Subject: Benchtop pH meter with electrode arm

Hello,

We supply water, food and teaching laboratories. We need a benchtop pH and millivolt meter with an arm that holds the probes over the beaker. We would take 6,000 a year, each with its pH electrode and temperature probe. Works cost should stay under 80 euros, without the mains adapter.

Our users have one hand free. With it they must be able to swing, lower and lift the probes, using 4 N or less along the path and without holding the meter. The probes must stay where they are left, upright within 5 degrees. They must clear a vessel 150 mm tall, come down to 10 mm above the bench, and measure 30 ml in a 100 ml beaker. People lean on such arms, so 8 N pressed down on the end must not break it. The arm should come off without tools for packing.

Bench room is 300 mm wide and 250 mm deep, not counting cables or the arm's reach. The whole thing should weigh under 2 kg.

It shows pH in steps of 0.01 and up to 1000 mV either way, in a clear view of at least 100 x 45 mm. The user must be able to measure, change mode, calibrate, set temperature, confirm, and step up and down. Gloved fingers need 20 mm between key centres, a click they can feel and no more than 5 N.

Samples are watery, often salty, from 0 to 80 C. Spills land on top of the meter and must not reach the electronics. It is wiped with 70% ethanol.

Many labs own electrodes with a 12 mm shaft, 120 mm long below a 16 mm cap, on a BNC plug. Yours should match, and the arm should hold two beside the temperature probe. That probe uses a 3.5 mm jack. Power is 9 V DC through a 5.5 x 2.1 mm plug.

Regards,
Purchasing, laboratory equipment

The designer's answer:

**What the brief comes down to**

Three cases size the design:
- One hand lifts the lowered head, and the meter must stay down.
- 8 N presses on the end of the arm.
- A glass electrode of about 250 megohm must be read to 0.01 pH. That is 0.59 mV, so a stray current of 0.59 mV / 250 megohm = 2.4 pA already spoils the last digit.

**Getting the probes up, down and upright**

1. *Two parallel links carry the head.* Both are 145 mm between pivots, so the head keeps its attitude. They swing from 76 degrees above horizontal to 11 below, which gives 145 x (sin 76 + sin 11) = 168 mm of travel. A clamp sliding on a column is the alternative. At 150 mm of reach and friction of 0.2 it jams unless its guide is longer than 2 x 0.2 x 150 = 60 mm, and it still needs a brake. A gooseneck does not keep the probes upright.

2. *Friction holds the height.* I estimate the loaded arm at 86 N mm. A balance spring would suit only one load, and users hang their own electrodes. An M4 screw squeezes two fibre washers with 70 N: 2 x 70 N x 0.28 x 7.2 mm = 280 N mm. Lifting then takes (280 + 86) / 142 = 2.6 N, and about 2.8 N to start. Seven disc springs in series keep the squeeze over 0.63 mm. About 0.63 x (1 - 86/280) = 0.44 mm can go to wear and creep before the head sinks, or 0.3 mm with a second electrode.

3. *The arm turns on a steel post.* The elbow stands 31 mm behind the post, so a press on the nose acts 163 mm from the axis. The post is 7 mm across at the foot and 6.5 above, and sees at most 8 x 163 / 27 = 48 MPa. That is easy for stainless 304 but too much for an ABS spigot of that size. The bearings are 44.5 mm apart, and an O-ring squeezed by a quarter gives the swivel its drag.

4. *A quarter turn locks the arm.* With the arm over the display, a notch in its sole passes a lug on the post's collar. Turned straight ahead, the sole is under the lug. A peg limits the swing to 240 degrees.

**Keeping the meter on the bench**

5. *The meter is the arm's foot.* A free stand must resist 2.8 N of lift at 163 mm. With a foot of 80 mm radius it needs 2.8 x 243 / 80 = 8.5 N, or 0.87 kg, but 205 + 160 = 365 mm is too wide. A foot that fits the remaining 95 mm needs nearly 1.3 kg, which brings the set close to the 2 kg limit. So a base plate reaches under the case and is held by two screws. Beside the case it spreads to 71 x 100 mm, on two feet. On a single foot level with the post, the case would tip at about 7 N with the arm out diagonally, and someone leaning with 8 N could upset a hot sample. With two, the case's 11.4 N acts 98 mm inside the line from its front foot to the plate's, and a press 107 mm outside: 11.4 x 98 / 107 = 10.4 N. To the rear, at the end of the swing, it is 11.4 x 86 / 101 = 9.7 N.

6. *A steel bar lies in the case.* It is 150 x 60 x 10 mm: 90 cm3 x 7.85 = 0.7 kg. With the arm out to the right, the bar alone holds down 6.9 N x 79 / 362 = 1.5 N at the head, about half of what is needed. The cost aim settles its form: sawn flat bar needs no casting tool.

**Keys, display and spills**

7. *One embossed film covers seven snap domes.* Separate buttons would put seven holes in the deck. The keys stand 25 mm apart and travel 0.5 mm. The film lies free over 22 mm so that it does not smother the click.

8. *The display has its own pod.* The LCD is 127 x 61 mm, behind a 119 x 53 mm opening. Its face tilts 14 degrees, so screw bosses square to it would be undercut in a mould that opens vertically. A separate pod is drawn square to its own face. The price is a joint, sealed at front and sides by a 3 mm foam gasket squeezed to 2. A lip along the pod's back ends 7 mm behind the panel, so that water drips clear of the rear seam and the panel's holes. It stops 9 mm short of the grip of the BNC plug's ring, which leaves fingers room to turn it.

**A picoampere input and its plug**

9. *The input track is short and guarded.* It runs from the BNC socket to an amplifier under a soldered shield. A 16-bit converter over 3.3 V resolves 0.05 mV. With the electrode's screen held at 1.25 V, the range is -1250 to +2050 mV. Of this circuit, the model has only the socket and the shield so far.

10. *The panel takes the plug's twist.* The BNC socket sits in a D-shaped hole and is clamped by washer and nut, so locking the plug does not load the solder.

**The electrode**

11. *A polycarbonate tube protects a bought glass half cell.* Silicone bungs close the electrolyte at both ends. The lower one is level with the guard's notches, so no air is trapped at the junction, and the bulb stays 1.6 mm inside the guard.

**Making 6,000 a year**

- Shells, pod, base plate, upright, links, head, electrode cap and probe handle: moulded ABS. They need draft and even walls, with slides or drilling for cross holes.
- Electrode tube: moulded PC, with cores that meet half way. Elbow covers: moulded PP. Strain reliefs: moulded PVC.
- Overlay: PET, embossed hot and trimmed. Spacer, window, gasket and friction washers: steel-rule die.
- Shield: progressive die, then tinned. Post: cold headed, with groove and knurl rolled.
- Ballast: sawn, drilled, tapped, zinc plated. Bungs: compression moulded.
- Sheath: cut 316 tube with a disc welded on. Boards: FR4, etched, placed and reflowed. Potting: epoxy, poured.
- Bought: LCD, backlight, domes, sockets, plugs, half cell, reference wire, junction, thermistor, screws, nuts, plain washers, pins, disc springs, O-ring and feet.

**Order of assembly**

1. Solder the sockets and shield to the main board. Pass the sockets through the rear panel, tighten the BNC nut, then screw down board and ballast.
2. Fit window, gasket and display to the pod, and screw the pod to the upper shell from below.
3. Stick key board, spacer, domes and overlay into the deck.
4. Connect both ribbons, close the case and add the feet.
5. Press the post into the base plate, add ring and feet, and screw the plate under the case.
6. Pin the levelling link to the upright, clamp the upper link in the elbow and set its friction. Add the covers, then pin on the head. Drop the arm on its post and turn it.
7. Press half cell, junction and lower bung into the tube. Fill it, add upper bung and reference wire, splice the cable, fit the cap, pot it and add the strain relief.
8. Build the temperature probe, hang both probes and plug them in.

**Check against the brief**

- Effort of 4 N: met on paper, 2.6 to 2.8 N to lift, about 3.2 N with a second electrode of 40 g, and under 1 N to swing.
- Meter stays down: to be tested. I estimate that it lifts at about 3 N with the arm out to the right, a thin margin. A second electrode's weight raises this about as much as it raises the effort. If the meter lifts, the steel bar must grow, for which the 2 kg limit leaves room.
- Stays where left: to be tested; 280 against 86 N mm, or about 140 with a second electrode. The swivel's drag is light, about 40 N mm.
- Upright within 5 degrees: to be tested. If all play falls one way at the bottom, it adds up to about 4.8 degrees at nominal sizes. Moulding tolerances have still to be added; if they take it past 5 degrees, the pivot holes and seats must be made closer.
- Clear 150 mm, reach 10 mm: met. The lower tip, the temperature probe's, rises to 172 mm; the electrode comes down to 7 mm.
- 30 ml: met. The junction stands 15 mm above the bench, which needs about 22 ml.
- 8 N on the end: to be tested. At the bottom the links close on each other with about 70 N. Spread evenly, that gives the upper link 70 x 145 / 8 / 59 = 22 MPa at its cable window, and the thinner levelling link, at 70 x 145 / 8 / 39 = 33 MPa, has little margin. Should it yield, it needs thicker walls. With the arm out diagonally, to the front or the rear, the case tips at about 10 N on paper.
- Arm off without tools: met.
- Bench room: met, 279 x 219 mm.
- Under 2 kg: estimated at 1.3 to 1.4 kg, to be weighed.
- 0.01 pH: resolution met on paper, accuracy to be tested. 1000 mV either way: met on paper by the range.
- View: met, 119 x 53 mm.
- Keys: the seven functions are met with a key each, spacing met at 25 mm. Force is estimated at 4 N; force and click to be tested.
- Samples to 80 C and ethanol wiping: to be tested.
- Spills: missed at the rear. Keypad, window and the pod's front and sides are sealed; the rear seam and sockets are open. That seam lies higher than the gasket and needs a seal of its own, with room made for it, that joins the gasket's ends. How it does so, where the pod and both shells meet, has to be worked out. The lip keeps water that runs off the pod's back away from the seam and the panel, but does not close them. Its drops still land on the plugs and on the BNC socket's barrel; whether any creep along these to the panel's holes has to be tested.
- Two 12 mm electrodes beside the probe: met, in 12.3 mm seats. Ours matches the labs' own: 12 x 120 mm below a 16 mm cap, on a BNC plug. BNC, jack and power sockets: met.
- 80 euros: not costed. Parts, tools and labour have to be added up before release. The sawn bar, the single key film and the friction elbow serve it.

I have still to draw the rear seal and the rest of the input circuit; the model that follows does not have them. I will not release the meter until they are in.

design.py (build123d, millimetres) builds the pieces and their assembly, and ends with product, the parts list, where each made piece names the folder of its shop programs. Its other words: bodies: what moves as one, the first standing still; joins: how the copies of a body hold; joints: a tree, each at 0 in the pose drawn; after: joints that move first; holds_by: the pair that keeps a setting, or hand, or load; loose: taken away before the rest moves; stops: copies that meet at the end of a range; loops: pins that close a linkage; followers: pushed along until they touch; springs: their two ends; cables: drawn only; order: each copy with the way it comes from, and how far; show: about six seconds of the product at work; comes_out: pulls right out; in_place: wound, tied or threaded where it sits; yearly: how many are made in a year; spec: the ratings, loads, sizes and flows of such a product; turn: leaves its place by turning; fills: oil, gas, sand, potting or vacuum in a vessel, not drawn. Part 1 of 2:

FILE: design.py
"""Benchtop pH/mV meter with a swivelling electrode arm."""
from functools import cache
from math import asin, atan2, cos, degrees, hypot, radians, sin, sqrt, tan

from build123d import *


# Case
WALL, DRAFT = 2.5, 1.5
RIM_Z = 3
HALF_W, REAR_Y = 102.5, 82
NOSE, BOW_END, STEP, FRONT_CORNER, REAR_CORNER = (0, -113), (68, -102), (68.5, -98), (97, -87), (100.5, REAR_Y)
DECK_TILT = 9.5
DECK = Location((0, -56, 26), (DECK_TILT, 0, 0))  # the keypad's plane, from the middle key
DECK_RUN, ARCH_R = 37, 540  # behind the keypad the deck arches over
WING_X, WING_DROP = 76, 3.5  # and it falls away to both sides
GROOVE_END, GROOVE_MID_Y, GROOVE_W, GROOVE_DEEP = (105, -2), -17, 1, 0.8
FLOOR_Z, LIP_Z, PLAY = RIM_Z + WALL, 9, 0.3
CASE_SCREWS = [(side * x, y, z) for side in (-1, 1) for x, y, z in ((84, -56, 12.5), (87, 67, 26))]  # z: where the shells meet
FEET = [(side * x, y) for side in (-1, 1) for x, y in ((82, -76), (70, 68))]
FOOT_D, FOOT_H = 12, 3.5
BOSS_D, PILOT_D, CLEAR_D, SEAT = 6.2, 2.3, 3.3, 2  # for 2.9 mm thread-forming screws
SMALL_BOSS_D, SMALL_PILOT_D, SMALL_CLEAR_D = 5, 1.8, 2.5  # for the boards' 2.2 mm ones
BAY_HALF_W, BAY_Y, BAY_Z = 75, 88.3, 30  # the socket bay under the pod
BALLAST, BALLAST_AT = (150, 60, 10), (0, -36, 7)  # keeps the case down while one hand moves the arm
BALLAST_SCREWS, BALLAST_THREAD = [(-50, 0), (50, 0)], 4

# Keypad
FILM, EMBOSS, RECESS, SPACER_T = 0.254, 0.5, 0.6, 0.3
OVERLAY_REAR, OVERLAY_REAR_MID, OVERLAY_FRONT, OVERLAY_FRONT_MID = (74.5, 32), 22, (66, -42), -53
KEY_PITCH, KEY_ROW = 25, -26
KEYS = [(k * KEY_PITCH, 0) for k in range(-2, 3)] + [(side * KEY_PITCH / 2, KEY_ROW) for side in (-1, 1)]
KEY_SIZES = [(18, 13)] + [(15, 11.5)] * 6
KEY_BOARD, KEY_BOARD_Y, KEY_BOARD_T = (122, 46), KEY_ROW / 2, 1
KEY_FLOOR, OVERLAY_Z = -RECESS - KEY_BOARD_T, SPACER_T - RECESS
KEY_TAIL, KEY_PLUG_ROOM = (-36, -22), 9  # the connector faces the rear, with room for its plug to slide in
DOME_D, DOME_H, DOME_T, KEY_TRAVEL = 12, SPACER_T + EMBOSS, 0.1, 0.5
DOMES = [(x, y - KEY_BOARD_Y) for x, y in KEYS]
KEY_SPAN = 22  # the film lies free this far across each key, so that it bends with 2 N and lets the dome click
VENT_W = 3  # channels that let the air out from under a pressed dome

# Display
POD_TILT = 14
POD = Location((0, 4, 37.5), (POD_TILT, 0, 0))  # the pod's face, from between its front corners
POD_FRONT_X, POD_REAR_X, POD_LEN, POD_BOW, POD_RIM_Z = 77, 74.5, 79, 10, 23
POD_SCREWS = [(side * 85, y) for side in (-1, 1) for y in (16, 50)]
POD_LIP, POD_LIP_X = [(83.5, 32.2), (93, 31.2), (93.5, 30.3), (95, 30.3), (95, 32.5), (83.5, 35)], 78  # carries water past the rear seam and the panel's holes
LIP_T, GASKET_W, GASKET_T, GASKET_SQUEEZE = 1.5, 3.5, 3, 1  # a lip round the deck's opening presses a gasket onto the pod's flange
FLANGE_Z, FLANGE_Y = POD_RIM_Z + WALL, 78.5  # the flange's top and its rear end
WINDOW, WINDOW_R, WINDOW_T, WINDOW_LAP, LCD_Y = (125, 59), 1.5, 1, 3, 37
LCD, LCD_T, LIGHT_T, LCD_GAP = (127, 61), 2.8, 3, 0.4
LCD_PINS, PIN_PITCH, PIN_ROW, PIN_HOLE, PIN_TAIL = 18, 2.54, 32, 1, 1  # a row of pins at each long edge, soldered behind the board
BOARD_T, BOARD_R = 1.6, 3
DISPLAY_BOARD, DISPLAY_Z = (118, 76), -WALL - LCD_GAP - LCD_T - LIGHT_T
DISPLAY_TAIL = (-34, -16)
DISPLAY_HOLES = [(x, y) for x in (-45, 45) for y in (-34.5, 34.5)]

# Main board and sockets
MAIN_BOARD, MAIN_AT = (114, 65), (-13, 52.5, 10.5)
MAIN_HOLES = [(x, y) for x in (-52, 52) for y in (-27.5, 27.5)]
MAIN_KEY_TAIL, MAIN_DISPLAY_TAIL = (-28, -26), (-10, -26)
MAIN_TOP, MAIN_EDGE = MAIN_AT[2] + BOARD_T, MAIN_AT[1] + MAIN_BOARD[1] / 2
BNC_AT, JACK_AT, POWER_AT = (22, MAIN_EDGE + 0.55, MAIN_TOP + 8.3), (-8, MAIN_EDGE, MAIN_TOP + 3), (-48, MAIN_EDGE, MAIN_TOP + 6.5)
SOCKET_LEGS = [(BNC_AT, [(-5.08, -7.62, 2, 2), (5.08, -7.62, 2, 2)]), (JACK_AT, [(0, -2.8, 2, 2), (-4.5, -6.3, 2, 2), (5, -11.1, 2, 2)]),
               (POWER_AT, [(0, -13.7, 3, 1), (0, -7.7, 3, 1), (-4.7, -10.7, 1, 3)])]
BNC_THREAD, BNC_PITCH, BNC_THREAD_LEN, BNC_FLAT = 12.7, 0.907, 8.7, 5.6  # 1/2-28 UNEF, with a flat that keys it in the wall
BNC_SEAT, BNC_WASHER_D, BNC_WASHER_T, BNC_NUT_T = 2.35, 16, 0.5, 2.5  # the wall is clamped between the socket's body and its nut
PANEL_HOLES = [(BNC_AT, BNC_THREAD + PLAY), (JACK_AT, 8.5), (POWER_AT, 11)]
BNC_D, BNC_LEN, BNC_STUD, BOOT_LEN = 9.6, 20.6, 15.4, 28
STUD_D, SLOT_W, BNC_TURN, RAMP_LEAD, RAMP_OVER = 2, 2.1, 90, 5, 0.4  # each stud rides up a right-hand ramp that rises past its seat, and drops in
BNC_DRAW, BNC_PUSH = 0.6, 0.5  # from its locked place the sleeve springs back, or is pushed on, this far
BNC_FLANGE_D, BNC_FLANGE_T, BNC_PILOT_D, BNC_NECK_D, THRUST_T = 11.8, 1.4, 7.6, 6.6, 0.5
WAVE_D, WAVE_BORE, WAVE_H, WAVE_FREE, WAVE_RATE = 11.6, 8, 2.4, 3.6, 20  # the spring between the plug's flange and the sleeve's thrust ring
WAVE_Z = BNC_LEN + BNC_FLANGE_T
THRUST_Z = WAVE_Z + WAVE_H
JACK_PLUG_LEN = 30
SHIELD, SHIELD_H, SHIELD_T, SHIELD_GAP, SHIELD_AT = (22, 30), 5, 0.3, 6, (BNC_AT[0], 59, MAIN_TOP)

# Arm
ARM = Location((126, 32, 0))  # the swivel's axis
PLATE_R, PLATE_Z, PLATE_H, PLATE_LEN = 25, 1, 9, 78  # its rim is clear of the bench
PLATE_SCREWS, PLATE_SEAT_Z = [(-66, 0), (-40, 0)], 5
PLATE_SIDE, PLATE_SPREAD, PLATE_FEET = -21, 50, [(40, -40), (40, 40)]  # beside the case the plate spreads, so that a press on the arm does not tip it
POST_D, POST_TIP_D, POST_HEAD_D, POST_HEAD_H, POST_TOP, POST_PLAY = 7, 6.5, 10, 2, 66, 0.2  # the arm turns on a steel post
POST_SEAT_Z, POST_FIT, COLLAR_D, COLLAR_TOP = PLATE_Z + POST_HEAD_H, 6.97, 13, 15  # the post is pressed into the plate's collar
LOW_BEARING, TOP_BEARING = (COLLAR_TOP, 18.5), (57.5, 65)
O_RING_BORE, O_RING_CORD, O_RING_Z, GLAND_D, GLAND_W = 5, 1, 61, 5.2, 1.4  # squeezed by a quarter, it keeps the swivel's setting
SOLE_Z, SOLE_T, LUG_R, LUG_W, LUG_T = PLATE_H + PLAY, 2, 9.3, 5, 2.5  # the upright's sole turns under a lug on the collar
SWING, PEG_D, PEG_H = (-90, 150), 6, 3.5  # a peg ends the swing both ways; the lug passes the sole's notch at the first end only
UPRIGHT_W, CHEEK_T, HUB_R = 28, 3, 13
ELBOW = (31, 151)
UPRIGHT_FRONT = [(-16, SOLE_Z), (-5, 72), (15.1, 137)]
UPRIGHT_REAR = [(4, SOLE_Z), (12, 72), (33.6, 137)]
CABLE_WINDOW, CABLE_WINDOW_Z, FINGER_Y = (17, 22), 80, 11
LINK_LEN, LINK_ANGLE, LINK_WALL = 145, 68, 2.5
LINK_W, LINK_R, LEVEL_W, LEVEL_R, LEVEL_BOSS_W = 21, 4, 19, 3, 21.4
LINK_HUB_R, WASHER_T, WASHER_BORE = 10, 0.5, 6.7  # friction faces
TOP_ANGLE, STOP_Y, STOP_Z, STOP_W = 76, -7.5, -17.5, 3  # at the top, two teeth on the hub meet shoulders in the upright
ELBOW_SEAT, PLAIN_T = UPRIGHT_W / 2 - 1.3, 0.8  # where nut and washer bear
DISCS, DISC_D, DISC_T, DISC_H = 7, 8, 0.3, 0.46  # disc springs in series, each 0.55 high when free: 70 N after 0.63 of travel
RING_R, RING_H, BARB, BARB_W, BARB_Z, BARB_RAMP = 11.1, 3, 0.3, 7, 1, 30  # each cover snaps over two barbs, ramped so that it pulls off again
LINK_WINDOW, LINK_WINDOW_Y = (13, 30), -71
OFFSET = (-11.3, -9.3)  # from each pivot of the upper link to that of the levelling link
PIN_D, PIN_LEN, PIN_FIT, PIN_RUN, SCREW_RUN = 2.5, 27, 2.48, 2.6, 4.2
COVER_H, COVER_T = 6.5, 1.2
NAIL_NOTCH = (8, 1.3)  # under each cover
HEAD_TOP, HEAD_T, HEAD_WALL, FORK_W, FORK_Y = 3.3, 16, 2, 21.6, -15.3
HEAD_SIDE = [(13.7, 3.5), (13.7, -16), (19, -25), (19, -44), (6, -60)]
SEAT_X, SEAT_Y, SEAT_D, SEAT_MOUTH, PROBE_HOLE = 14.5, -34.5, 12.3, 9.5, 4.3  # seats: electrode 12 hole
LEAD_IN = 1  # at the top of each hole

# Probes, from the face that rests on the head
TUBE_D, TUBE_LEN, TUBE_TOP, TUBE_BORE = 12, 120, 10, 9.2  # electrode 12 x 120
NOTCH_W, NOTCH_H = 3.5, 8
SHOULDER_D = 8.3  # each bung is pressed home against a shoulder
BUNG_GROWTH = 1.3  # a bung is drawn free; squeezed, it is this much longer, and the lower one then reaches its shoulder
GRIP_Z, GRIP_PITCH, GRIP_RINGS = 10.5, 2.2, 4
CAP_D, CAP_H, HANDLE_D, RELIEF_D, RELIEF_H, CABLE_D = 16, 43, 10.5, 5, 5.5, 2.5
BUNG_D, BUNG_H, JUNCTION_D, JUNCTION_X = 9.8, 5, 1.2, 3.25
BUNG_Z = (NOTCH_H - TUBE_LEN, -3)  # level with the notches, so that no air is trapped at the junction
STEM_D, STEM_WALL, STEM_TOP, STEM_SEAL, BULB_D, BULB_WALL = 4, 0.5, 6, 3, 7, 0.15
BULB_Z = BUNG_Z[0] - sqrt(BULB_D ** 2 - STEM_D ** 2) / 2  # the bulb's neck seats on the lower bung
WIRE_D, WIRE_TOP, INNER_WIRE, OUTER_WIRE, SPLICE_Z, POTTING_TOP = 0.5, 14, 129, 100, 24, 38
SHEATH_D, SHEATH_WALL, SHEATH_LEN, SHEATH_TOP, TIP_T = 4, 0.4, 123, 18, 0.5

UP = (Align.CENTER, Align.CENTER, Align.MIN)
DOWN = (Align.CENTER, Align.CENTER, Align.MAX)


def slope(angle):
    return tan(radians(angle))


def left(point):
    return (-point[0], point[1])


def post(x, y, z0, z1, d, draft=0.5, mode=Mode.ADD):
    """An upright boss or hole, d across at z0, that narrows toward z1."""
    with Locations(Location((x, y, z0), (0 if z1 > z0 else 180, 0, 0))):
        Cone(d / 2, d / 2 - abs(z1 - z0) * slope(draft), abs(z1 - z0), align=UP, mode=mode)


def cross_hole(y, z, d):
    with Locations((0, y, z)):
        Cylinder(d / 2, 2 * UPRIGHT_W, rotation=(0, 90, 0), mode=Mode.SUBTRACT)


def turned(*profile):
    """A solid of revolution about z, from (radius, z) corners."""
    with BuildPart() as p:
        with BuildSketch(Plane.XZ):
            Polygon(*profile, align=None)
        revolve(axis=Axis.Z)
    return p.part


def sleeve(d, bore, z0, z1):
    return turned((bore / 2, z0), (d / 2, z0), (d / 2, z1), (bore / 2, z1))


# ---- Case

@cache
def case_plan(inset=0):
    with BuildSketch() as s:
        with BuildLine():
            ThreePointArc(left(BOW_END), NOSE, BOW_END)
            right = [Polyline(BOW_END, STEP, FRONT_CORNER), ThreePointArc(FRONT_CORNER, (HALF_W, 0), REAR_CORNER)]
            mirror(right, Plane.YZ)
            Line(REAR_CORNER, left(REAR_CORNER))
        make_face()
        if inset:
            offset(amount=-inset, kind=Kind.INTERSECTION)
        fillet([v for v in s.vertices() if abs(v.X) > WING_X], max(7 - inset, 2))
    return s.sketch


@cache
def case_body(inset=0):
    """All that lies deeper than inset under the upper shell's skin."""
    with BuildPart() as arch:
        with BuildLine(Plane.YZ) as spine:
            run = Line((-70, 0), (DECK_RUN, 0))
            JernArc((DECK_RUN, 0), (1, 0), ARCH_R, -12)
        with BuildSketch(Plane.XZ.offset(70)):
            with BuildLine():
                edge = (HALF_W + 5, -WING_DROP - inset)
                wing = [TangentArc((WING_X, -inset), edge, tangent=(1, 0)), Polyline(edge, (edge[0], -70), (0, -70))]
                mirror(wing, Plane.YZ)
                Line((-WING_X, -inset), (WING_X, -inset))
            make_face()
        sweep(path=spine.wire())
    with BuildPart() as p:
        with BuildSketch(Plane.XY.offset(RIM_Z)):
            add(case_plan(inset))
        extrude(amount=45, taper=DRAFT)
        add(arch.part.moved(DECK), mode=Mode.INTERSECT)
    return p.part


def opening_plan(grow=0):
    with BuildSketch() as s:
        with BuildLine():
            y = POD.position.Y - 0.5
            front, rear = (POD_FRONT_X + 0.9, y), (BAY_HALF_W + 1.1, REAR_Y + 2)
            ThreePointArc(left(front), (0, y - POD_BOW * cos(radians(POD_TILT))), front)
            Polyline(front, rear, left(rear), left(front))
        make_face()
        if grow:
            offset(amount=grow)
    return s.sketch


def pod_opening():
    with BuildPart() as p:
        with BuildSketch(Plane.XY.offset(RIM_Z)):
            add(opening_plan())
        extrude(amount=40, taper=0.6)
    return p.part


def overlay_outline(grow=0):
    with BuildSketch() as s:
        with BuildLine():
            ThreePointArc(left(OVERLAY_FRONT), (0, OVERLAY_FRONT_MID), OVERLAY_FRONT)
            ThreePointArc(left(OVERLAY_REAR), (0, OVERLAY_REAR_MID), OVERLAY_REAR)
            Line(OVERLAY_FRONT, OVERLAY_REAR)
            Line(left(OVERLAY_FRONT), left(OVERLAY_REAR))
        make_face()
        fillet(s.vertices(), 2)
        if grow:
            offset(amount=grow)
    return s.sketch


def make_upper_shell():
    deck = Plane(DECK)
    with BuildPart() as groove:
        for z, w in ((RIM_Z - 1, GROOVE_W), (45, GROOVE_W + 0.8)):
            with BuildSketch(Plane.XY.offset(z)):
                with BuildLine():
                    for dy in (-w / 2, w / 2):
                        ThreePointArc((-GROOVE_END[0], GROOVE_END[1] + dy), (0, GROOVE_MID_Y + dy), (GROOVE_END[0], GROOVE_END[1] + dy))
                    for x in (-GROOVE_END[0], GROOVE_END[0]):
                        Line((x, GROOVE_END[1] - w / 2), (x, GROOVE_END[1] + w / 2))
                make_face()
        loft(ruled=True)
        add(case_body(GROOVE_DEEP), mode=Mode.SUBTRACT)
    with BuildPart() as inside:
        for rise in (0, 12):  # the lip that bears on the gasket
            with BuildSketch(Plane.XY.offset(FLANGE_Z + GASKET_T - GASKET_SQUEEZE + rise)):
                add(opening_plan(LIP_T + rise * slope(0.7)))
        loft(ruled=True)
        for x, y, z in CASE_SCREWS + [(x, y, FLANGE_Z) for x, y in POD_SCREWS]:
            post(x, y, z + 16, z, BOSS_D + 0.3)
            post(x, y, z, z + 16, PILOT_D, mode=Mode.SUBTRACT)
        with BuildSketch(deck.offset(-WALL + 0.5)):
            with Locations((0, KEY_BOARD_Y)):
                RectangleRounded(KEY_BOARD[0] + 9, KEY_BOARD[1] + 9, 6)
        extrude(amount=0.5 - KEY_FLOOR - RECESS, dir=-deck.z_dir, taper=45)
        with BuildSketch(Plane.XY.offset(34)):  # a rib under the deck, behind the keys
            with Locations((0, DECK.position.Y + 17)):
                Rectangle(180, 1.7)
        extrude(amount=-13, taper=0.7)
        add(case_body(WALL - 0.5), mode=Mode.INTERSECT)
    with BuildPart() as p:
        add(case_body())
        top = [f for f in p.faces() if f.normal_at().Z > 0.5]
        fillet([e for e in p.edges() if sum(e in f.edges() for f in top) == 1], 1.5)
        add(case_body(WALL), mode=Mode.SUBTRACT)
        add(inside.part)
        add([groove.part, pod_opening()], mode=Mode.SUBTRACT)
        with BuildSketch(deck.offset(-RECESS)):
            add(overlay_outline(0.2))
        extrude(amount=1, mode=Mode.SUBTRACT)
        with BuildSketch(deck.offset(KEY_FLOOR)):  # pocket of the key board
            with Locations((0, KEY_BOARD_Y)):
                RectangleRounded(KEY_BOARD[0] + 0.6, KEY_BOARD[1] + 0.8, 3)
        extrude(amount=3, dir=(0, 0, 1), mode=Mode.SUBTRACT)
        with BuildSketch(deck):  # opening for its connector
            with Locations((KEY_TAIL[0], KEY_TAIL[1] + KEY_PLUG_ROOM / 2)):
                RectangleRounded(20, 10 + KEY_PLUG_ROOM, 2)
        extrude(amount=6, dir=(0, 0, -1), mode=Mode.SUBTRACT)
        add(plate_channel(PLAY), mode=Mode.SUBTRACT)  # notch for the base plate
    return p.part


def plate_channel(grow=0):
    with BuildPart() as p:
        with BuildSketch(Plane.XY.offset(RIM_Z)):
            with Locations((ARM.position.X, ARM.position.Y)):
                RectangleRounded(2 * (PLATE_LEN + PLAY + grow), 2 * (PLATE_R + PLAY + grow), 3 + grow)
        extrude(amount=PLATE_H - RIM_Z + grow, taper=DRAFT)
    return p.part


def panel_holes():
    with BuildPart() as p:
        for at, d in PANEL_HOLES:
            with BuildSketch(Plane.XZ.shift_origin((at[0], 0, at[2])).offset(1 - MAIN_EDGE)):
                Circle(d / 2)
                if at == BNC_AT:
                    split(bisect_by=Plane.XZ.offset(-BNC_FLAT - PLAY / 2))
            extrude(amount=-10)
        with Locations(Pos(BNC_AT) * Pos(0, BNC_SEAT, 0)):  # a flat seat for the washer
            Cylinder(BNC_WASHER_D / 2 + PLAY, 5, rotation=(-90, 0, 0), align=UP)
    return p.part


def make_lower_shell():
    (mx, my, mz), (bx, by, bz) = MAIN_AT, BALLAST_AT
    plate_screws = [(ARM.position.X + x, ARM.position.Y + y) for x, y in PLATE_SCREWS]
    with BuildPart() as p:
        with BuildSketch(Plane.XY.offset(RIM_Z)):
            add(case_plan(WALL + PLAY))
        blank = extrude(amount=PLATE_H + WALL - RIM_Z, taper=DRAFT)
        split(bisect_by=Plane.XY.offset(LIP_Z), keep=Keep.BOTTOM)
        with BuildSketch(Plane.XY.offset(RIM_Z)):
            with Locations((0, BAY_Y - 8)):
                RectangleRounded(2 * BAY_HALF_W + 1, 16, 3)
        extrude(amount=BAY_Z - PLAY - RIM_Z, taper=0.7)
        with BuildSketch(Plane.XY.offset(FLOOR_Z)):
            add(case_plan(2 * WALL + PLAY))
            with Locations((0, BAY_Y - 12.8)):
                RectangleRounded(2 * BAY_HALF_W - 4.6, 20, 1)
        extrude(amount=BAY_Z, taper=-0.7, mode=Mode.SUBTRACT)
        with BuildSketch(Plane.XY.offset(POD_RIM_Z - PLAY)):  # room for the pod's flange
            Rectangle(2 * HALF_W, 2 * (FLANGE_Y + PLAY))
        extrude(amount=BAY_Z, taper=-0.7, mode=Mode.SUBTRACT)
        add(plate_channel(WALL) & blank)
        for x, y, z in CASE_SCREWS:
            post(x, y, FLOOR_Z, z, 11.5, 1)
        for x, y in plate_screws:
            post(x, y, PLATE_H + WALL, PLATE_H + 12, BOSS_D + 0.3)
        for x, y in MAIN_HOLES:
            post(mx + x, my + y, FLOOR_Z, mz, SMALL_BOSS_D)
        for x, y in BALLAST_SCREWS:
            post(bx + x, by + y, FLOOR_Z, bz, 14)
        with BuildSketch(Plane.XY.offset(FLOOR_Z)):  # a rest under the sockets
            with Locations((JACK_AT[0] - 16, MAIN_EDGE - 8)):
                Rectangle(1.5, 12)
        extrude(amount=mz - FLOOR_Z, taper=1)
        with BuildSketch(Plane.XY.offset(FLOOR_Z)):  # ribs under the ballast
            with GridLocations(1, 25, 1, 3):
                with Locations((bx, by)):
                    Rectangle(BALLAST[0], 1.5)
        extrude(amount=bz - FLOOR_Z, taper=1)
        add(plate_channel(), mode=Mode.SUBTRACT)
        for x, y, z in CASE_SCREWS:
            post(x, y, RIM_Z, z - SEAT, 7, 1, Mode.SUBTRACT)
            post(x, y, z - SEAT, z, CLEAR_D, mode=Mode.SUBTRACT)
        for x, y in plate_screws:
            post(x, y, PLATE_H, PLATE_H + 10, PILOT_D, mode=Mode.SUBTRACT)
        for x, y in MAIN_HOLES:
            post(mx + x, my + y, mz, RIM_Z + 1.5, SMALL_PILOT_D, mode=Mode.SUBTRACT)
        for x, y in BALLAST_SCREWS:
            post(bx + x, by + y, RIM_Z, bz - WALL, 9, 2, Mode.SUBTRACT)
            post(bx + x, by + y, bz - WALL, bz, BALLAST_THREAD + 0.8, mode=Mode.SUBTRACT)
        for x, y in FEET:
            post(x, y, RIM_Z, FOOT_H, FOOT_D + 0.6, 5, Mode.SUBTRACT)
        add(panel_holes(), mode=Mode.SUBTRACT)
    return p.part


def make_ballast():
    with BuildPart() as p:
        Box(*BALLAST, align=UP)
        with Locations(*BALLAST_SCREWS):
            Cylinder(BALLAST_THREAD / 2, BALLAST[2], align=UP, mode=Mode.SUBTRACT)
    return p.part


# ---- Keypad

def keypad_film(lift=0):
    """The embossed skin at one height, with all that lies under it."""
    with BuildPart() as p:
        with Locations((0, KEY_BOARD_Y, lift)):
            Box(180, 120, 2, align=DOWN)
        for at, (w, h) in zip(KEYS, KEY_SIZES):
            for z, less in ((lift, 0), (lift + EMBOSS, 0.8)):
                with BuildSketch(Plane.XY.offset(z)):
                    with Locations(at):
                        Ellipse(w / 2 - less + 0.3 * lift, h / 2 - less + 0.3 * lift)
            loft(ruled=True)
    return p.part


def make_overlay():
    with BuildPart() as p:
        with BuildSketch():
            add(overlay_outline())
        extrude(amount=2)
        add(keypad_film(FILM), mode=Mode.INTERSECT)
        add(keypad_film(), mode=Mode.SUBTRACT)
    return p.part


def flat_board(size, thickness, holes=(), d=SMALL_CLEAR_D):
    with BuildPart() as p:
        with BuildSketch():
            RectangleRounded(*size, BOARD_R)
            if holes:
                with Locations(*holes):
                    Circle(d / 2, mode=Mode.SUBTRACT)
        extrude(amount=thickness)
    return p.part


def make_spacer():
    with BuildPart() as p:
        with BuildSketch():
            add(overlay_outline())
            with Locations(*KEYS):
                Circle(KEY_SPAN / 2, mode=Mode.SUBTRACT)
            for x, y in (KEYS[0], KEYS[-1]):
                with Locations((0, y)):
                    Rectangle(2 * abs(x), VENT_W, mode=Mode.SUBTRACT)
        extrude(amount=SPACER_T)
    return p.part


def make_key_board():
    return flat_board(KEY_BOARD, KEY_BOARD_T)


def make_dome():  # one snap dome is drawn as a rim and a moving crown
    r = DOME_D / 2
    return turned((r / 2, DOME_H - DOME_T), (r - 0.3, 0), (r, 0), (r, DOME_T), (r / 2, DOME_H))


def make_dome_crown():  # the part that snaps through, with its contact dimple
    r = DOME_D / 4 - 0.03
    return turned((0, KEY_TRAVEL), (0.8, KEY_TRAVEL), (1.2, DOME_H - DOME_T), (r, DOME_H - DOME_T), (r, DOME_H), (0, DOME_H))


# ---- Display

def pod_body(inset=0):
    with BuildPart() as p:
        with BuildSketch(Plane.XY.offset(-inset)) as s:
            with BuildLine():
                front, rear = (POD_FRONT_X, 0), (POD_REAR_X, POD_LEN)
                ThreePointArc(left(front), (0, -POD_BOW), front)
                Polyline(front, rear, left(rear), left(front))
            make_face()
            if inset:
                offset(amount=-inset, kind=Kind.INTERSECTION)
            fillet(s.vertices(), 1 if inset else 1.5)
        extrude(amount=-40, taper=-DRAFT)
    return p.part


def under_pod():
    """What lies below the pod's rim, which steps up over the socket bay."""
    with BuildPart() as p:
        with BuildSketch(Plane.YZ):
            Polygon((-90, -60), (160, -60), (160, BAY_Z), (FLANGE_Y, BAY_Z), (FLANGE_Y, POD_RIM_Z), (-90, POD_RIM_Z), align=None)
        extrude(amount=150, both=True)
    return p.part.moved(POD.inverse())


def make_pod():
    rim = Plane(POD.inverse() * Pos(0, 0, POD_RIM_Z))
    rise = WALL / cos(radians(POD_TILT))
    with BuildPart() as p:
        add(pod_body())
        fillet(p.edges().group_by(Axis.Z)[-1], 0.5)
        with BuildSketch(Plane(POD.inverse() * Location(Plane.YZ))):  # lip along the back
            Polygon(*POD_LIP, align=None)
        extrude(amount=POD_LIP_X, both=True)
        with BuildSketch(rim):  # flange and ears
            add(opening_plan(GASKET_W))
            for x, y in POD_SCREWS[:2]:
                with Locations((0, y)):
                    SlotCenterToCenter(-2 * x, 11)
            with Locations(*POD_SCREWS):
                Circle(CLEAR_D / 2 + 0.35, mode=Mode.SUBTRACT)
        extrude(amount=rise, dir=(0, 0, 1))
        add(pod_body(WALL), mode=Mode.SUBTRACT)
        add(under_pod(), mode=Mode.SUBTRACT)
        with BuildSketch(Plane.XY.offset(-WALL)):  # ribs that place the LCD
            with Locations((0, LCD_Y)):
                with GridLocations(LCD[0] + 2.7, 1, 2, 1):
                    Rectangle(1.5, 40)
        extrude(amount=DISPLAY_Z + WALL + 1, taper=1)
        for x, y in DISPLAY_HOLES:
            post(x, LCD_Y + y, -WALL, DISPLAY_Z, SMALL_BOSS_D)
            post(x, LCD_Y + y, DISPLAY_Z, -WALL, SMALL_PILOT_D, mode=Mode.SUBTRACT)
        for grow, depth in ((0.2, WINDOW_T), (-WINDOW_LAP, WALL)):  # the window's recess and opening
            with BuildSketch():
                with Locations((0, LCD_Y)):
                    RectangleRounded(WINDOW[0] + 2 * grow, WINDOW[1] + 2 * grow, WINDOW_R)
            extrude(amount=-depth, mode=Mode.SUBTRACT)
    return p.part


def make_gasket():  # round the pod's front and sides, drawn before it is squeezed
    with BuildPart() as p:
        with BuildSketch():
            add(opening_plan(GASKET_W - PLAY))
            add(opening_plan(-PLAY), mode=Mode.SUBTRACT)
            split(bisect_by=Plane.XZ.offset(-FLANGE_Y))
        extrude(amount=GASKET_T)
    return p.part


def make_window():
    with BuildPart() as p:
        with BuildSketch():
            RectangleRounded(*WINDOW, WINDOW_R)
        extrude(amount=WINDOW_T)
    return p.part


def make_lcd():
    with BuildPart() as p:
        with Locations((0, 0, LIGHT_T)):
            Box(*LCD, LCD_T, align=UP)
        with GridLocations(PIN_PITCH, 1, LCD_PINS, 1):
            with Locations((0, 0, LIGHT_T)):
                Box(0.5, 2 * PIN_ROW, 0.3, align=UP)
        with Locations((0, 0, LIGHT_T + 0.3)):
            with GridLocations(PIN_PITCH, 2 * PIN_ROW, LCD_PINS, 2):
                Box(PIN_HOLE + 0.4, 0.3, 0.3 + LIGHT_T, align=DOWN)  # shoulders that stand on the board
                Box(0.5, 0.3, 0.3 + LIGHT_T + BOARD_T + PIN_TAIL, align=DOWN)
    return p.part


def make_backlight():  # its two soldered pins are left off
    with BuildPart() as p:
        Box(*LCD, LIGHT_T, align=UP)
    return p.part


def make_display_board():
    with BuildPart() as p:
        add(flat_board(DISPLAY_BOARD, BOARD_T, DISPLAY_HOLES))
        with GridLocations(PIN_PITCH, 2 * PIN_ROW, LCD_PINS, 2):
            Cylinder(PIN_HOLE / 2, BOARD_T, align=UP, mode=Mode.SUBTRACT)
    return p.part


# ---- Main board, sockets and plugs (z along the plug, from the board's edge)

def make_main_board():
    with BuildPart() as p:
        add(flat_board(MAIN_BOARD, BOARD_T, MAIN_HOLES))
        with BuildSketch():  # for the sockets' legs
            for at, legs in SOCKET_LEGS:
                for x, y, w, h in legs:
                    with Locations((at[0] - MAIN_AT[0] + x, at[1] - MAIN_AT[1] + y)):
                        RectangleRounded(w, h, min(w, h) / 2 - 0.01)
        extrude(amount=BOARD_T, mode=Mode.SUBTRACT)
    return p.part


def make_shield():
    t, (w, d) = SHIELD_T, SHIELD
    with BuildPart() as p:
        for plane, span, length in ((Plane.YZ, d, w), (Plane.XZ, w, d)):
            with BuildSketch(plane):
                RectangleRounded(span, 2 * SHIELD_H, 2 * t)
                RectangleRounded(span - 2 * t, 2 * (SHIELD_H - t), t, mode=Mode.SUBTRACT)
                split(bisect_by=Plane.XZ, keep=Keep.BOTTOM)
            extrude(amount=length / 2 - 4 * t, both=True)
        with GridLocations(w, 1, 2, 1):  # gaps for the tracks
            Box(8 * t, SHIELD_GAP, SHIELD_H, align=UP, mode=Mode.SUBTRACT)
    return p.part


def socket_block(w, h, depth, axis_z):
    with Locations((0, axis_z - MAIN_TOP - h / 2, 0)):
        Box(w, h, depth, align=DOWN)


def make_bnc_socket():  # BNC, IEC 61169-8
    with BuildPart() as p:
        Cylinder(BNC_THREAD / 2, BNC_THREAD_LEN, align=UP)
        split(bisect_by=Plane.XZ.offset(BNC_FLAT), keep=Keep.BOTTOM)
        Cylinder(BNC_D / 2, BNC_LEN, align=UP)
        socket_block(14.7, 15.6, 14.9, BNC_AT[2])
        with Locations((0, 0, BNC_STUD)):
            Cylinder(STUD_D / 2, 11.4, rotation=(0, 90, 0))
        add(sleeve(8.35, 4.7, BNC_LEN - 8.4, BNC_LEN), mode=Mode.SUBTRACT)
        add(sleeve(1.4, 0, BNC_LEN - 5, BNC_LEN), mode=Mode.SUBTRACT)
    return p.part


def make_bnc_nut():
    with BuildPart() as p:
        with BuildSketch():
            RegularPolygon(BNC_WASHER_D / 2, 6, major_radius=False)
            Circle(BNC_THREAD / 2, mode=Mode.SUBTRACT)
        extrude(amount=BNC_NUT_T)
    return p.part


def make_bnc_plug():
    z, step, boot = BNC_LEN, THRUST_Z - BNC_PUSH, BNC_LEN + 5.1 + BNC_DRAW
    flange, pilot, neck = BNC_FLANGE_D / 2, BNC_PILOT_D / 2, BNC_NECK_D / 2
    return turned((0, z - 4), (0.68, z - 4), (0.68, z), (2.4, z), (2.4, z - 7), (4.15, z - 7), (4.15, z), (flange, z), (flange, WAVE_Z), (pilot, WAVE_Z),
                  (pilot, step), (neck, step), (neck, boot), (4.8, boot), (4.5, z + 12), (2.2, z + BOOT_LEN), (0, z + BOOT_LEN))


def bayonet_slot():
    """From its mouth, up the ramp and over the crest into the stud's seat."""
    seat, rise = BNC_STUD - STUD_D / 2, RAMP_LEAD * BNC_TURN / 360
    foot = seat + RAMP_OVER - rise
    with BuildPart() as p:
        with BuildLine():
            Helix(RAMP_LEAD, rise, BNC_D / 2, center=(0, 0, foot))
        with BuildSketch(Plane.XZ):
            with Locations((BNC_D / 2, foot)):
                Rectangle(4, 2 * SLOT_W, align=(Align.CENTER, Align.MIN))
        sweep(is_frenet=True)
        for turn, low in ((0, 0), (BNC_TURN, seat)):
            with BuildSketch(Plane.YZ.rotated((0, 0, turn))):
                with Locations((0, (low + BNC_LEN) / 2)):
                    SlotOverall(BNC_LEN - low, SLOT_W, rotation=90)
            extrude(amount=BNC_D)
        split(bisect_by=Plane.XY.offset(seat + SLOT_W + BNC_PUSH), keep=Keep.BOTTOM)
    return p.part


def make_bnc_sleeve():
    z, room, lip = BNC_LEN, BNC_FLANGE_D / 2 + 0.1, THRUST_Z + THRUST_T
    with BuildPart() as p:
        add(turned((4.9, z - 9), (6, z - 9), (6, z - 2), (7.2, z - 2), (7.2, z + 5), (4.9, z + 5), (4.9, lip), (room, lip), (room, z - BNC_DRAW), (4.9, z - BNC_DRAW)))
        slot = bayonet_slot()
        with PolarLocations(0, 2, -BNC_TURN):
            add(slot, mode=Mode.SUBTRACT)
    return p.part


def make_bnc_spring():  # four turns of waved 0.25 strip, crest to crest, drawn as a plain ring of the fitted height
    return sleeve(WAVE_D, WAVE_BORE, 0, WAVE_H)


def make_bnc_thrust_ring():
    return sleeve(BNC_FLANGE_D, BNC_NECK_D + 0.1, 0, THRUST_T)


def make_probe_socket():  # 3.5 mm jack, IEC 60603-11
    with BuildPart() as p:
        with Locations((0, 0, -1)):
            socket_block(11.5, 6, 14, JACK_AT[2])
        add(sleeve(5.9, 0, -1, 2.5))
        add(sleeve(3.55, 0, -12, 2.5), mode=Mode.SUBTRACT)
    return p.part


def make_probe_plug():
    return turned((0, -11.5), (1, -11.5), (1.6, -10), (1.25, -8), (1.75, -7), (1.75, 2.5), (3.75, 2.5), (3.75, 20), (2.2, JACK_PLUG_LEN), (0, JACK_PLUG_LEN))


def make_power_socket():  # 5.5 x 2.1 mm barrel
    with BuildPart() as p:
        socket_block(9, 11, 14.5, POWER_AT[2])
        add(sleeve(6.3, 2, -9.5, 0), mode=Mode.SUBTRACT)
    return p.part


# ---- Arm

def plate_body(inset=0):
    with BuildPart() as p:
        with BuildSketch(Plane.XY.offset(PLATE_Z)) as s:
            Rectangle(PLATE_LEN, 2 * PLATE_R, align=(Align.MAX, Align.CENTER))
            with Locations((PLATE_SIDE, 0)):
                Rectangle(PLATE_SPREAD - PLATE_SIDE, 2 * PLATE_SPREAD, align=(Align.MIN, Align.CENTER))
            fillet([v for v in s.vertices() if abs(v.Y) > PLATE_R + 1], 10)
            fillet([v for v in s.vertices() if abs(v.Y) < PLATE_R + 1], 3)
            if inset:
                offset(amount=-inset)
        extrude(amount=PLATE_H - PLATE_Z - inset, taper=DRAFT)
    return p.part


def lug_window():
    """The opening in the plate through which the underside of the lug is moulded."""
    with BuildPart() as p:
        with BuildSketch(Plane.XY.offset(SOLE_Z + SOLE_T + 0.5)):
            Rectangle(LUG_R + 0.2, LUG_W + 0.4, align=(Align.MIN, Align.CENTER))
        extrude(amount=-SOLE_Z, taper=-1)
        post(0, 0, COLLAR_TOP, 0, COLLAR_D - 0.5, 1, Mode.SUBTRACT)
    return p.part


def make_base_plate():
    ceiling, blind = PLATE_H - WALL, (360 + SWING[0] - SWING[1]) / 2  # the peg meets the upright's sides this far from its nose
    with BuildPart() as p:
        add(plate_body())
        fillet(p.edges().group_by(Axis.Z)[-1], 1.5)
        add(plate_body(WALL), mode=Mode.SUBTRACT)
        with BuildSketch(Plane.XY.offset(ceiling)):  # ribs
            with Locations((-PLATE_LEN + 1.5, -14), (-PLATE_LEN + 1.5, 14)):
                Rectangle(PLATE_LEN - 15.5, 1.6, align=(Align.MIN, Align.CENTER))
            with Locations((-53, 0), (-22, 0)):
                Rectangle(1.6, 2 * PLATE_R - 3)
            for turn, count, reach in ((135, 3, PLATE_R - 1.5), (45, 2, PLATE_SPREAD - 1.5), (270, 2, PLATE_SPREAD - 1.5)):
                with PolarLocations(POST_D / 2 + 2, count, turn, 45 * count):
                    Rectangle(reach - POST_D / 2 - 2, 1.6, align=(Align.MIN, Align.CENTER))
        extrude(amount=PLATE_Z + 0.5 - ceiling, taper=1)
        with BuildSketch(Plane.XY.offset(SOLE_Z + SOLE_T + 0.5)):  # lug, collar and peg
            Rectangle(LUG_R, LUG_W, align=(Align.MIN, Align.CENTER))
            Circle(LUG_R, mode=Mode.INTERSECT)
        extrude(amount=LUG_T)
        for end in (POST_SEAT_Z, COLLAR_TOP):
            post(0, 0, ceiling, end, COLLAR_D, 1)
        add(lug_window(), mode=Mode.SUBTRACT)
        Cylinder(POST_FIT / 2, COLLAR_TOP, align=UP, mode=Mode.SUBTRACT)  # reamed; the post's knurl bites into it
        with PolarLocations((UPRIGHT_W + PEG_D) / 2 / sin(radians(blind)), 1, SWING[1] + blind - 90):
            post(0, 0, PLATE_H, PLATE_H + PEG_H, PEG_D)
            post(0, 0, ceiling, PLATE_H + PEG_H - 2, PEG_D - 3.4, 1, Mode.SUBTRACT)
        for x, y in PLATE_SCREWS:
            post(x, y, ceiling, PLATE_SEAT_Z, 7)
            post(x, y, PLATE_SEAT_Z, PLATE_H, CLEAR_D + 0.1, mode=Mode.SUBTRACT)
    return p.part


def post_blank():
    r, tip, head, step = POST_D / 2, POST_TIP_D / 2, POST_HEAD_D / 2, LOW_BEARING[1] + 0.5
    return [(0, PLATE_Z), (head - 0.4, PLATE_Z), (head, PLATE_Z + 0.4), (head, POST_SEAT_Z), (r, POST_SEAT_Z), (r, step), (tip, step + 1.5),
            (tip, POST_TOP - 1), (tip - 0.6, POST_TOP), (0, POST_TOP)]


def make_post():  # the knurl under its head, 7.2 over its crests, is drawn plain
    with BuildPart() as p:
        add(turned(*post_blank()))
        add(sleeve(POST_D, GLAND_D, O_RING_Z - GLAND_W / 2, O_RING_Z + GLAND_W / 2), mode=Mode.SUBTRACT)
    return p.part


def shelf(z0, z1, width, r):
    """A wall across the upright's channel, round behind the post."""
    with BuildPart() as p:
        with BuildSketch(Plane.XZ.offset(20)):
            with Locations((0, (z0 + z1) / 2)):
                Rectangle(width + 0.4, z1 - z0 + 0.4)
        extrude(amount=-35, taper=0.6)
        with BuildSketch():
            Rectangle(width + 1, 20, align=(Align.CENTER, Align.MAX))
            Circle(r)
        extrude(amount=z1 + 1, mode=Mode.INTERSECT)
    return p.part


@cache
def upright_room():
    """The channel, open to the rear and between the cheeks."""
    inner = [(y + WALL, z) for y, z in UPRIGHT_FRONT]
    top, front, rear = inner[-1][1], ELBOW[0] - 22, ELBOW[0] + 33
    with BuildPart() as p:
        with BuildSketch(Plane.YZ):
            with BuildLine():
                ThreePointArc(*inner)
                Polyline(inner[-1], (front, top), (front, 180), (rear, 180), (rear, SOLE_Z), inner[0])
            make_face()
        extrude(amount=UPRIGHT_W, both=True)
        with BuildSketch(Plane.XZ.offset(-rear)):
            Rectangle(UPRIGHT_W - 2 * CHEEK_T + 2 * (rear - ELBOW[0] + LINK_HUB_R) * slope(0.6), 200, align=(Align.CENTER, Align.MIN))
        extrude(amount=85, taper=0.6, mode=Mode.INTERSECT)
        with BuildSketch(Plane.XZ.offset(-UPRIGHT_FRONT[-1][0])):  # shoulders
            with Locations((-UPRIGHT_W / 2 + CHEEK_T, top - 2), (UPRIGHT_W / 2 - CHEEK_T, top - 2)):
                Rectangle(2 * STOP_W, 4)
        extrude(amount=UPRIGHT_FRONT[-1][0] - ELBOW[0] - STOP_Y, taper=0.6, mode=Mode.SUBTRACT)
    return p.part


def post_room():
    """Round the collar, with the notch for its lug, then the two bearings with their lead-ins."""
    collar, low, top = COLLAR_D / 2 + PLAY, (POST_D + POST_PLAY) / 2, (POST_TIP_D + POST_PLAY) / 2
    with BuildPart() as p:
        add(turned((0, 0), (collar, 0), (collar, LOW_BEARING[0]), (low + 0.5, LOW_BEARING[0]), (low, LOW_BEARING[0] + 0.5),
                   (low, TOP_BEARING[0]), (top, TOP_BEARING[0] + 1.5), (top, POST_TOP), (0, POST_TOP)))
        with BuildSketch():
            Rectangle(2 * LUG_R, LUG_W + 2 * PLAY, rotation=-SWING[0], align=(Align.MIN, Align.CENTER))
        extrude(amount=SOLE_Z + SOLE_T + 1)
    return p.part


def upright_window():
    with BuildPart() as p:
        with BuildSketch(Plane.XZ.offset(-FINGER_Y)):
            with Locations((0, CABLE_WINDOW_Z)):
                Rectangle(*CABLE_WINDOW)
        extrude(amount=25, taper=-1)
    return p.part


def cover_ring():
    r, crest = RING_R, BARB_Z + BARB / slope(BARB_RAMP)
    with BuildPart() as p:
        add(turned((r - 1, BARB_Z), (r, BARB_Z), (r + BARB, crest), (r + BARB, crest + 0.3), (r - 0.1, RING_H), (r - 1, RING_H)))
        Box(3 * r, BARB_W, RING_H, align=UP, mode=Mode.INTERSECT)
        add(turned((r - 1.6, 0), (r, 0), (r, crest), (r - 0.1, RING_H), (r - 1.5, RING_H)))
    return p.part


def make_upright():
    half, (ey, ez) = UPRIGHT_W / 2, ELBOW
    with BuildPart() as p:
        with BuildSketch(Plane.YZ):
            with BuildLine():
                ThreePointArc(*UPRIGHT_FRONT)
                ThreePointArc(*UPRIGHT_REAR)
                Polyline(UPRIGHT_FRONT[-1], (ey - HUB_R + 1.5, ez + 4), (ey + 8, ez - 3), UPRIGHT_REAR[-1])
                Line(UPRIGHT_FRONT[0], UPRIGHT_REAR[0])
            make_face()
            with Locations(ELBOW):
                Circle(HUB_R)
        extrude(amount=half, both=True)
        chamfer([e for f in p.faces().filter_by(Plane.YZ) for e in f.edges() if e.center().Z > PLATE_H + 1], 0.7)
        add(upright_room(), mode=Mode.SUBTRACT)
        with BuildSketch(Plane.XZ.offset(1)):  # fingers that hold the cables
            with Locations((-half + 1.5, CABLE_WINDOW_Z), (1.3, CABLE_WINDOW_Z)):
                Rectangle(half - 2.8, 3, align=(Align.MIN, Align.CENTER))
        extrude(amount=-1 - FINGER_Y - WALL, taper=0.6)
        add(upright_window(), mode=Mode.SUBTRACT)
        for wall in (shelf(SOLE_Z - 1, SOLE_Z + SOLE_T, UPRIGHT_W, LUG_R + 0.7), shelf(LOW_BEARING[0] - 0.2, LOW_BEARING[1], UPRIGHT_W, POST_D / 2 + 3.5),
                     shelf(*TOP_BEARING, POST_TIP_D + 2 * WALL, POST_TIP_D / 2 + WALL)):  # sole and bearings
            add(wall & upright_room())
        add(post_room(), mode=Mode.SUBTRACT)
        for side in (-1, 1):  # seats of nut and screw
            cheek = Plane((side * half, ey, ez), x_dir=(0, 1, 0), z_dir=(side, 0, 0))
            add(cover_ring().moved(cheek.location))
            if side < 0:
                with BuildSketch(cheek):
                    Circle(5.8)
                extrude(amount=RING_H, taper=1)
            with BuildSketch(cheek.offset(ELBOW_SEAT - half)):
                Circle(4.8) if side > 0 else RegularPolygon(3.6, 6, major_radius=False)
            extrude(amount=RING_H + 2, taper=-0.5, mode=Mode.SUBTRACT)
        cross_hole(ey, ez, SCREW_RUN)
        cross_hole(ey + OFFSET[0], ez + OFFSET[1], PIN_FIT)
    return p.part


def link_room(width, r, side):
    """A link's channel; its web lies on that side of the pivots."""
    with BuildPart() as p:
        with BuildSketch(Plane.XY.offset(side * (r - LINK_WALL))):
            with Locations((0, -LINK_LEN / 2)):
                Rectangle(width - 2 * LINK_WALL, LINK_LEN - 2 * r)
        extrude(amount=-side * 10, taper=-1)
    return p.part


def link_bar(width, r):
    with BuildPart() as p:
        with BuildSketch(Plane.YZ):
            with Locations((-LINK_LEN / 2, 0)):
                SlotCenterToCenter(LINK_LEN, 2 * r)
        extrude(amount=width / 2, both=True)
        fillet([e for f in p.faces().filter_by(Plane.YZ) for e in f.edges()], 0.5)
    return p.part


def make_upper_link():
    half, reach = LINK_W / 2, 2 * LINK_HUB_R
    plate = turned((0, half), (reach, half), (reach, half - 2.3), (0, half - 2.7))  # friction faces, drafted inside
    with BuildPart() as hub:
        with BuildSketch(Plane.YZ):
            Circle(LINK_HUB_R)
            Polygon((STOP_Y, 0), (STOP_Y, STOP_Z), (STOP_Y + 5, STOP_Z), (LINK_HUB_R - 0.2, 0), align=None, rotation=TOP_ANGLE)
        extrude(amount=LINK_W, both=True)
        add(Compound([plate.rotate(Axis.Y, turn) for turn in (-90, 90)]), mode=Mode.INTERSECT)
    with BuildPart() as p:
        add(link_bar(LINK_W, LINK_R))
        add(link_room(LINK_W, LINK_R, 1), mode=Mode.SUBTRACT)
        add(hub.part)
        for turn in (-90, 90):  # pilots that centre the friction washers
            add(sleeve(WASHER_BORE - 0.2, 0, half, half + WASHER_T - 0.15).rotate(Axis.Y, turn))
        with BuildSketch():  # cable window with two tabs
            with Locations((0, LINK_WINDOW_Y)):
                RectangleRounded(*LINK_WINDOW, 1.5)
                Rectangle(LINK_WINDOW[0], 6, mode=Mode.SUBTRACT)
                Rectangle(CABLE_D, 6)
        extrude(amount=LINK_R, mode=Mode.SUBTRACT)
        cross_hole(0, 0, SCREW_RUN)
        cross_hole(-LINK_LEN, 0, PIN_RUN)
    return p.part


def make_levelling_link():
    with BuildPart() as p:
        add(link_bar(LEVEL_W, LEVEL_R))
        with Locations((0, 0, 0), (0, -LINK_LEN, 0)):  # bosses that centre it
            Cylinder(LEVEL_R - 0.5, LEVEL_BOSS_W, rotation=(0, 90, 0))
        add(link_room(LEVEL_W, LEVEL_R, -1), mode=Mode.SUBTRACT)
        for y in (0, -LINK_LEN):
            cross_hole(y, 0, PIN_RUN)
    return p.part


def head_outline(inset=0):
    with BuildSketch() as s:
        Polygon(*[left(q) for q in HEAD_SIDE], *HEAD_SIDE[::-1], align=None)
        fillet([v for v in s.vertices() if HEAD_SIDE[-1][1] + 1 < v.Y < 0], 6)
        fillet(s.vertices().group_by(Axis.Y)[0], 3)
        if inset:
            offset(amount=-inset)
    return s.sketch


def head_corner(z, r, side):
    """What a radius takes off the head's rear end, above (side 1) or below (side -1) the height z of its centre."""
    with BuildPart() as p:
        with BuildSketch(Plane.YZ):
            with Locations((HEAD_SIDE[0][1] - r, z)):
                Rectangle(2 * r, 2 * r, align=(Align.MIN, Align.MIN if side > 0 else Align.MAX))
                Circle(r, mode=Mode.SUBTRACT)
        extrude(amount=UPRIGHT_W, both=True)
    return p.part


def head_body():
    with BuildPart() as p:
        with BuildSketch(Plane.XY.offset(HEAD_TOP - HEAD_T)):
            add(head_outline())
        extrude(amount=HEAD_T, taper=1)
        add(head_corner(0, HEAD_TOP, 1), mode=Mode.SUBTRACT)
        fillet([e for e in p.edges().group_by(Axis.Z)[-1] if e.center().Y < 0] + [e for e in p.edges().filter_by(GeomType.ELLIPSE) if e.center().Y > 0], 0.6)
    return p.part


def head_hole(d):
    bottom, top = HEAD_TOP - HEAD_T, d / 2 + HEAD_T * slope(0.5)
    return turned((0, bottom), (d / 2, bottom), (top, HEAD_TOP - LEAD_IN), (top + LEAD_IN, HEAD_TOP), (0, HEAD_TOP))


def head_holes():
    """The two seats with their mouths, and the probe's hole: all widen upward to a lead-in."""
    with BuildPart() as p:
        with BuildSketch(Plane.XY.offset(HEAD_TOP - HEAD_T)):
            with Locations((0, SEAT_Y)):
                with PolarLocations(SEAT_X, 2):
                    Rectangle(TUBE_D, SEAT_MOUTH, align=(Align.MIN, Align.CENTER))
        extrude(amount=HEAD_T, taper=-0.6)
        for x, d in ((-SEAT_X, SEAT_D), (0, PROBE_HOLE), (SEAT_X, SEAT_D)):
            add(head_hole(d).moved(Pos(x, SEAT_Y, 0)))
    return p.part

def make_head():
    bottom = HEAD_TOP - HEAD_T
    floor = Plane.XY.offset(bottom)
    with BuildPart() as p:
        add(head_body())
        add(head_corner(bottom + 7, 7, -1), mode=Mode.SUBTRACT)
        with BuildSketch(floor):  # cored from below
            add(head_outline(HEAD_WALL))
            split(bisect_by=Plane.XZ.offset(HEAD_WALL - FORK_Y))
            with Locations((-SEAT_X, SEAT_Y), (SEAT_X, SEAT_Y)):
                Circle(SEAT_D / 2 + HEAD_WALL, mode=Mode.SUBTRACT)
            offset(amount=-1.2)
            offset(amount=1.2)
        extrude(amount=HEAD_T - HEAD_WALL, taper=0.6, mode=Mode.SUBTRACT)
        post(0, SEAT_Y, HEAD_TOP - HEAD_WALL, bottom, PROBE_HOLE + 3.4, 0.6)
        add(head_holes(), mode=Mode.SUBTRACT)
        for reach, height in ((FORK_Y, HEAD_T - HEAD_WALL), (-LINK_R - 1, HEAD_T)):  # fork for the links
            with BuildSketch(floor):
                with Locations((0, reach)):
                    Rectangle(FORK_W + 0.3, 20, align=(Align.CENTER, Align.MIN))
            extrude(amount=height, taper=0.6, mode=Mode.SUBTRACT)
        cross_hole(0, 0, PIN_FIT)
        cross_hole(*OFFSET, PIN_FIT)
    return p.part


def nail_notch():
    with BuildPart() as p:
        Box(NAIL_NOTCH[0], HUB_R, NAIL_NOTCH[1], align=(Align.CENTER, Align.MAX, Align.MIN))
    return p.part


def make_cover():
    bead, bore, ceiling = RING_R + 0.05, RING_R + 0.6, COVER_H - COVER_T
    with BuildPart() as p:
        Cone(HUB_R, HUB_R - COVER_H * slope(2), COVER_H, align=UP)
        fillet(p.edges().group_by(Axis.Z)[-1], 1.2)
        add(turned((0, 0), (bore, 0), (bead, 0.7), (bead, BARB_Z), (bore, BARB_Z + (bore - bead) / slope(BARB_RAMP)), (bore - 0.1, ceiling), (0, ceiling)), mode=Mode.SUBTRACT)
        add(nail_notch(), mode=Mode.SUBTRACT)
    return p.part


def make_friction_washer():
    return sleeve(2 * LINK_HUB_R, WASHER_BORE, 0, WASHER_T)


# ---- pH electrode

def tube_bore(z):
    """Where the bungs sit: it narrows from both ends."""
    return TUBE_BORE - 2 * slope(0.5) * min(TUBE_TOP - z, z + TUBE_LEN)


def make_electrode_tube():
    low, high, middle = BUNG_Z[0] + BUNG_H + BUNG_GROWTH, BUNG_Z[1], (TUBE_TOP - TUBE_LEN) / 2
    with BuildPart() as p:
        add(turned((TUBE_BORE / 2, -TUBE_LEN), (TUBE_D / 2 - 0.4, -TUBE_LEN), (TUBE_D / 2, 1 - TUBE_LEN), (TUBE_D / 2, TUBE_TOP), (TUBE_BORE / 2, TUBE_TOP),
                   (tube_bore(high) / 2, high), (SHOULDER_D / 2, high), (SHOULDER_D / 2 - (high - middle) * slope(0.5), middle), (SHOULDER_D / 2, low), (tube_bore(low) / 2, low)))
        for plane in (Plane.XZ, Plane.YZ):  # notches of the guard
            with BuildSketch(plane) as notch:
                with Locations((0, -TUBE_LEN)):
                    Trapezoid(NOTCH_W + 0.5, NOTCH_H, 88, align=(Align.CENTER, Align.MIN))
                fillet(notch.vertices().group_by(Axis.Y)[-1], 1.2)
            extrude(amount=TUBE_D, both=True, mode=Mode.SUBTRACT)
    return p.part


def make_electrode_cap():
    with BuildPart() as p:
        add(turned((TUBE_D / 2 + 0.15, 0), (CAP_D / 2, 0), (CAP_D / 2 - 0.3, 14), (5.7, CAP_H), (RELIEF_D / 2, CAP_H), (RELIEF_D / 2, CAP_H - 2.5),
                   (3.8, CAP_H - 2.5), (5.4, TUBE_TOP), (TUBE_D / 2 + 0.05, TUBE_TOP)))
        fillet(p.edges().group_by(Axis.Z)[-1].sort_by(SortBy.RADIUS)[-1], 2)
    return p.part


def make_strain_relief():
    r = RELIEF_D / 2 - 0.03
    return turned((CABLE_D / 2, -4), (r - 0.13, -4), (r, 0), (3, 0), (2.3, RELIEF_H), (CABLE_D / 2, RELIEF_H))


def make_bung():
    with BuildPart() as p:
        add(sleeve(BUNG_D, STEM_D - 0.3, 0, BUNG_H))
        chamfer(p.edges().filter_by(GeomType.CIRCLE).group_by(SortBy.RADIUS)[-1], 0.4)
        with Locations((JUNCTION_X, 0)):
            Cylinder(JUNCTION_D / 2 - 0.1, BUNG_H, align=UP, mode=Mode.SUBTRACT)
    return p.part
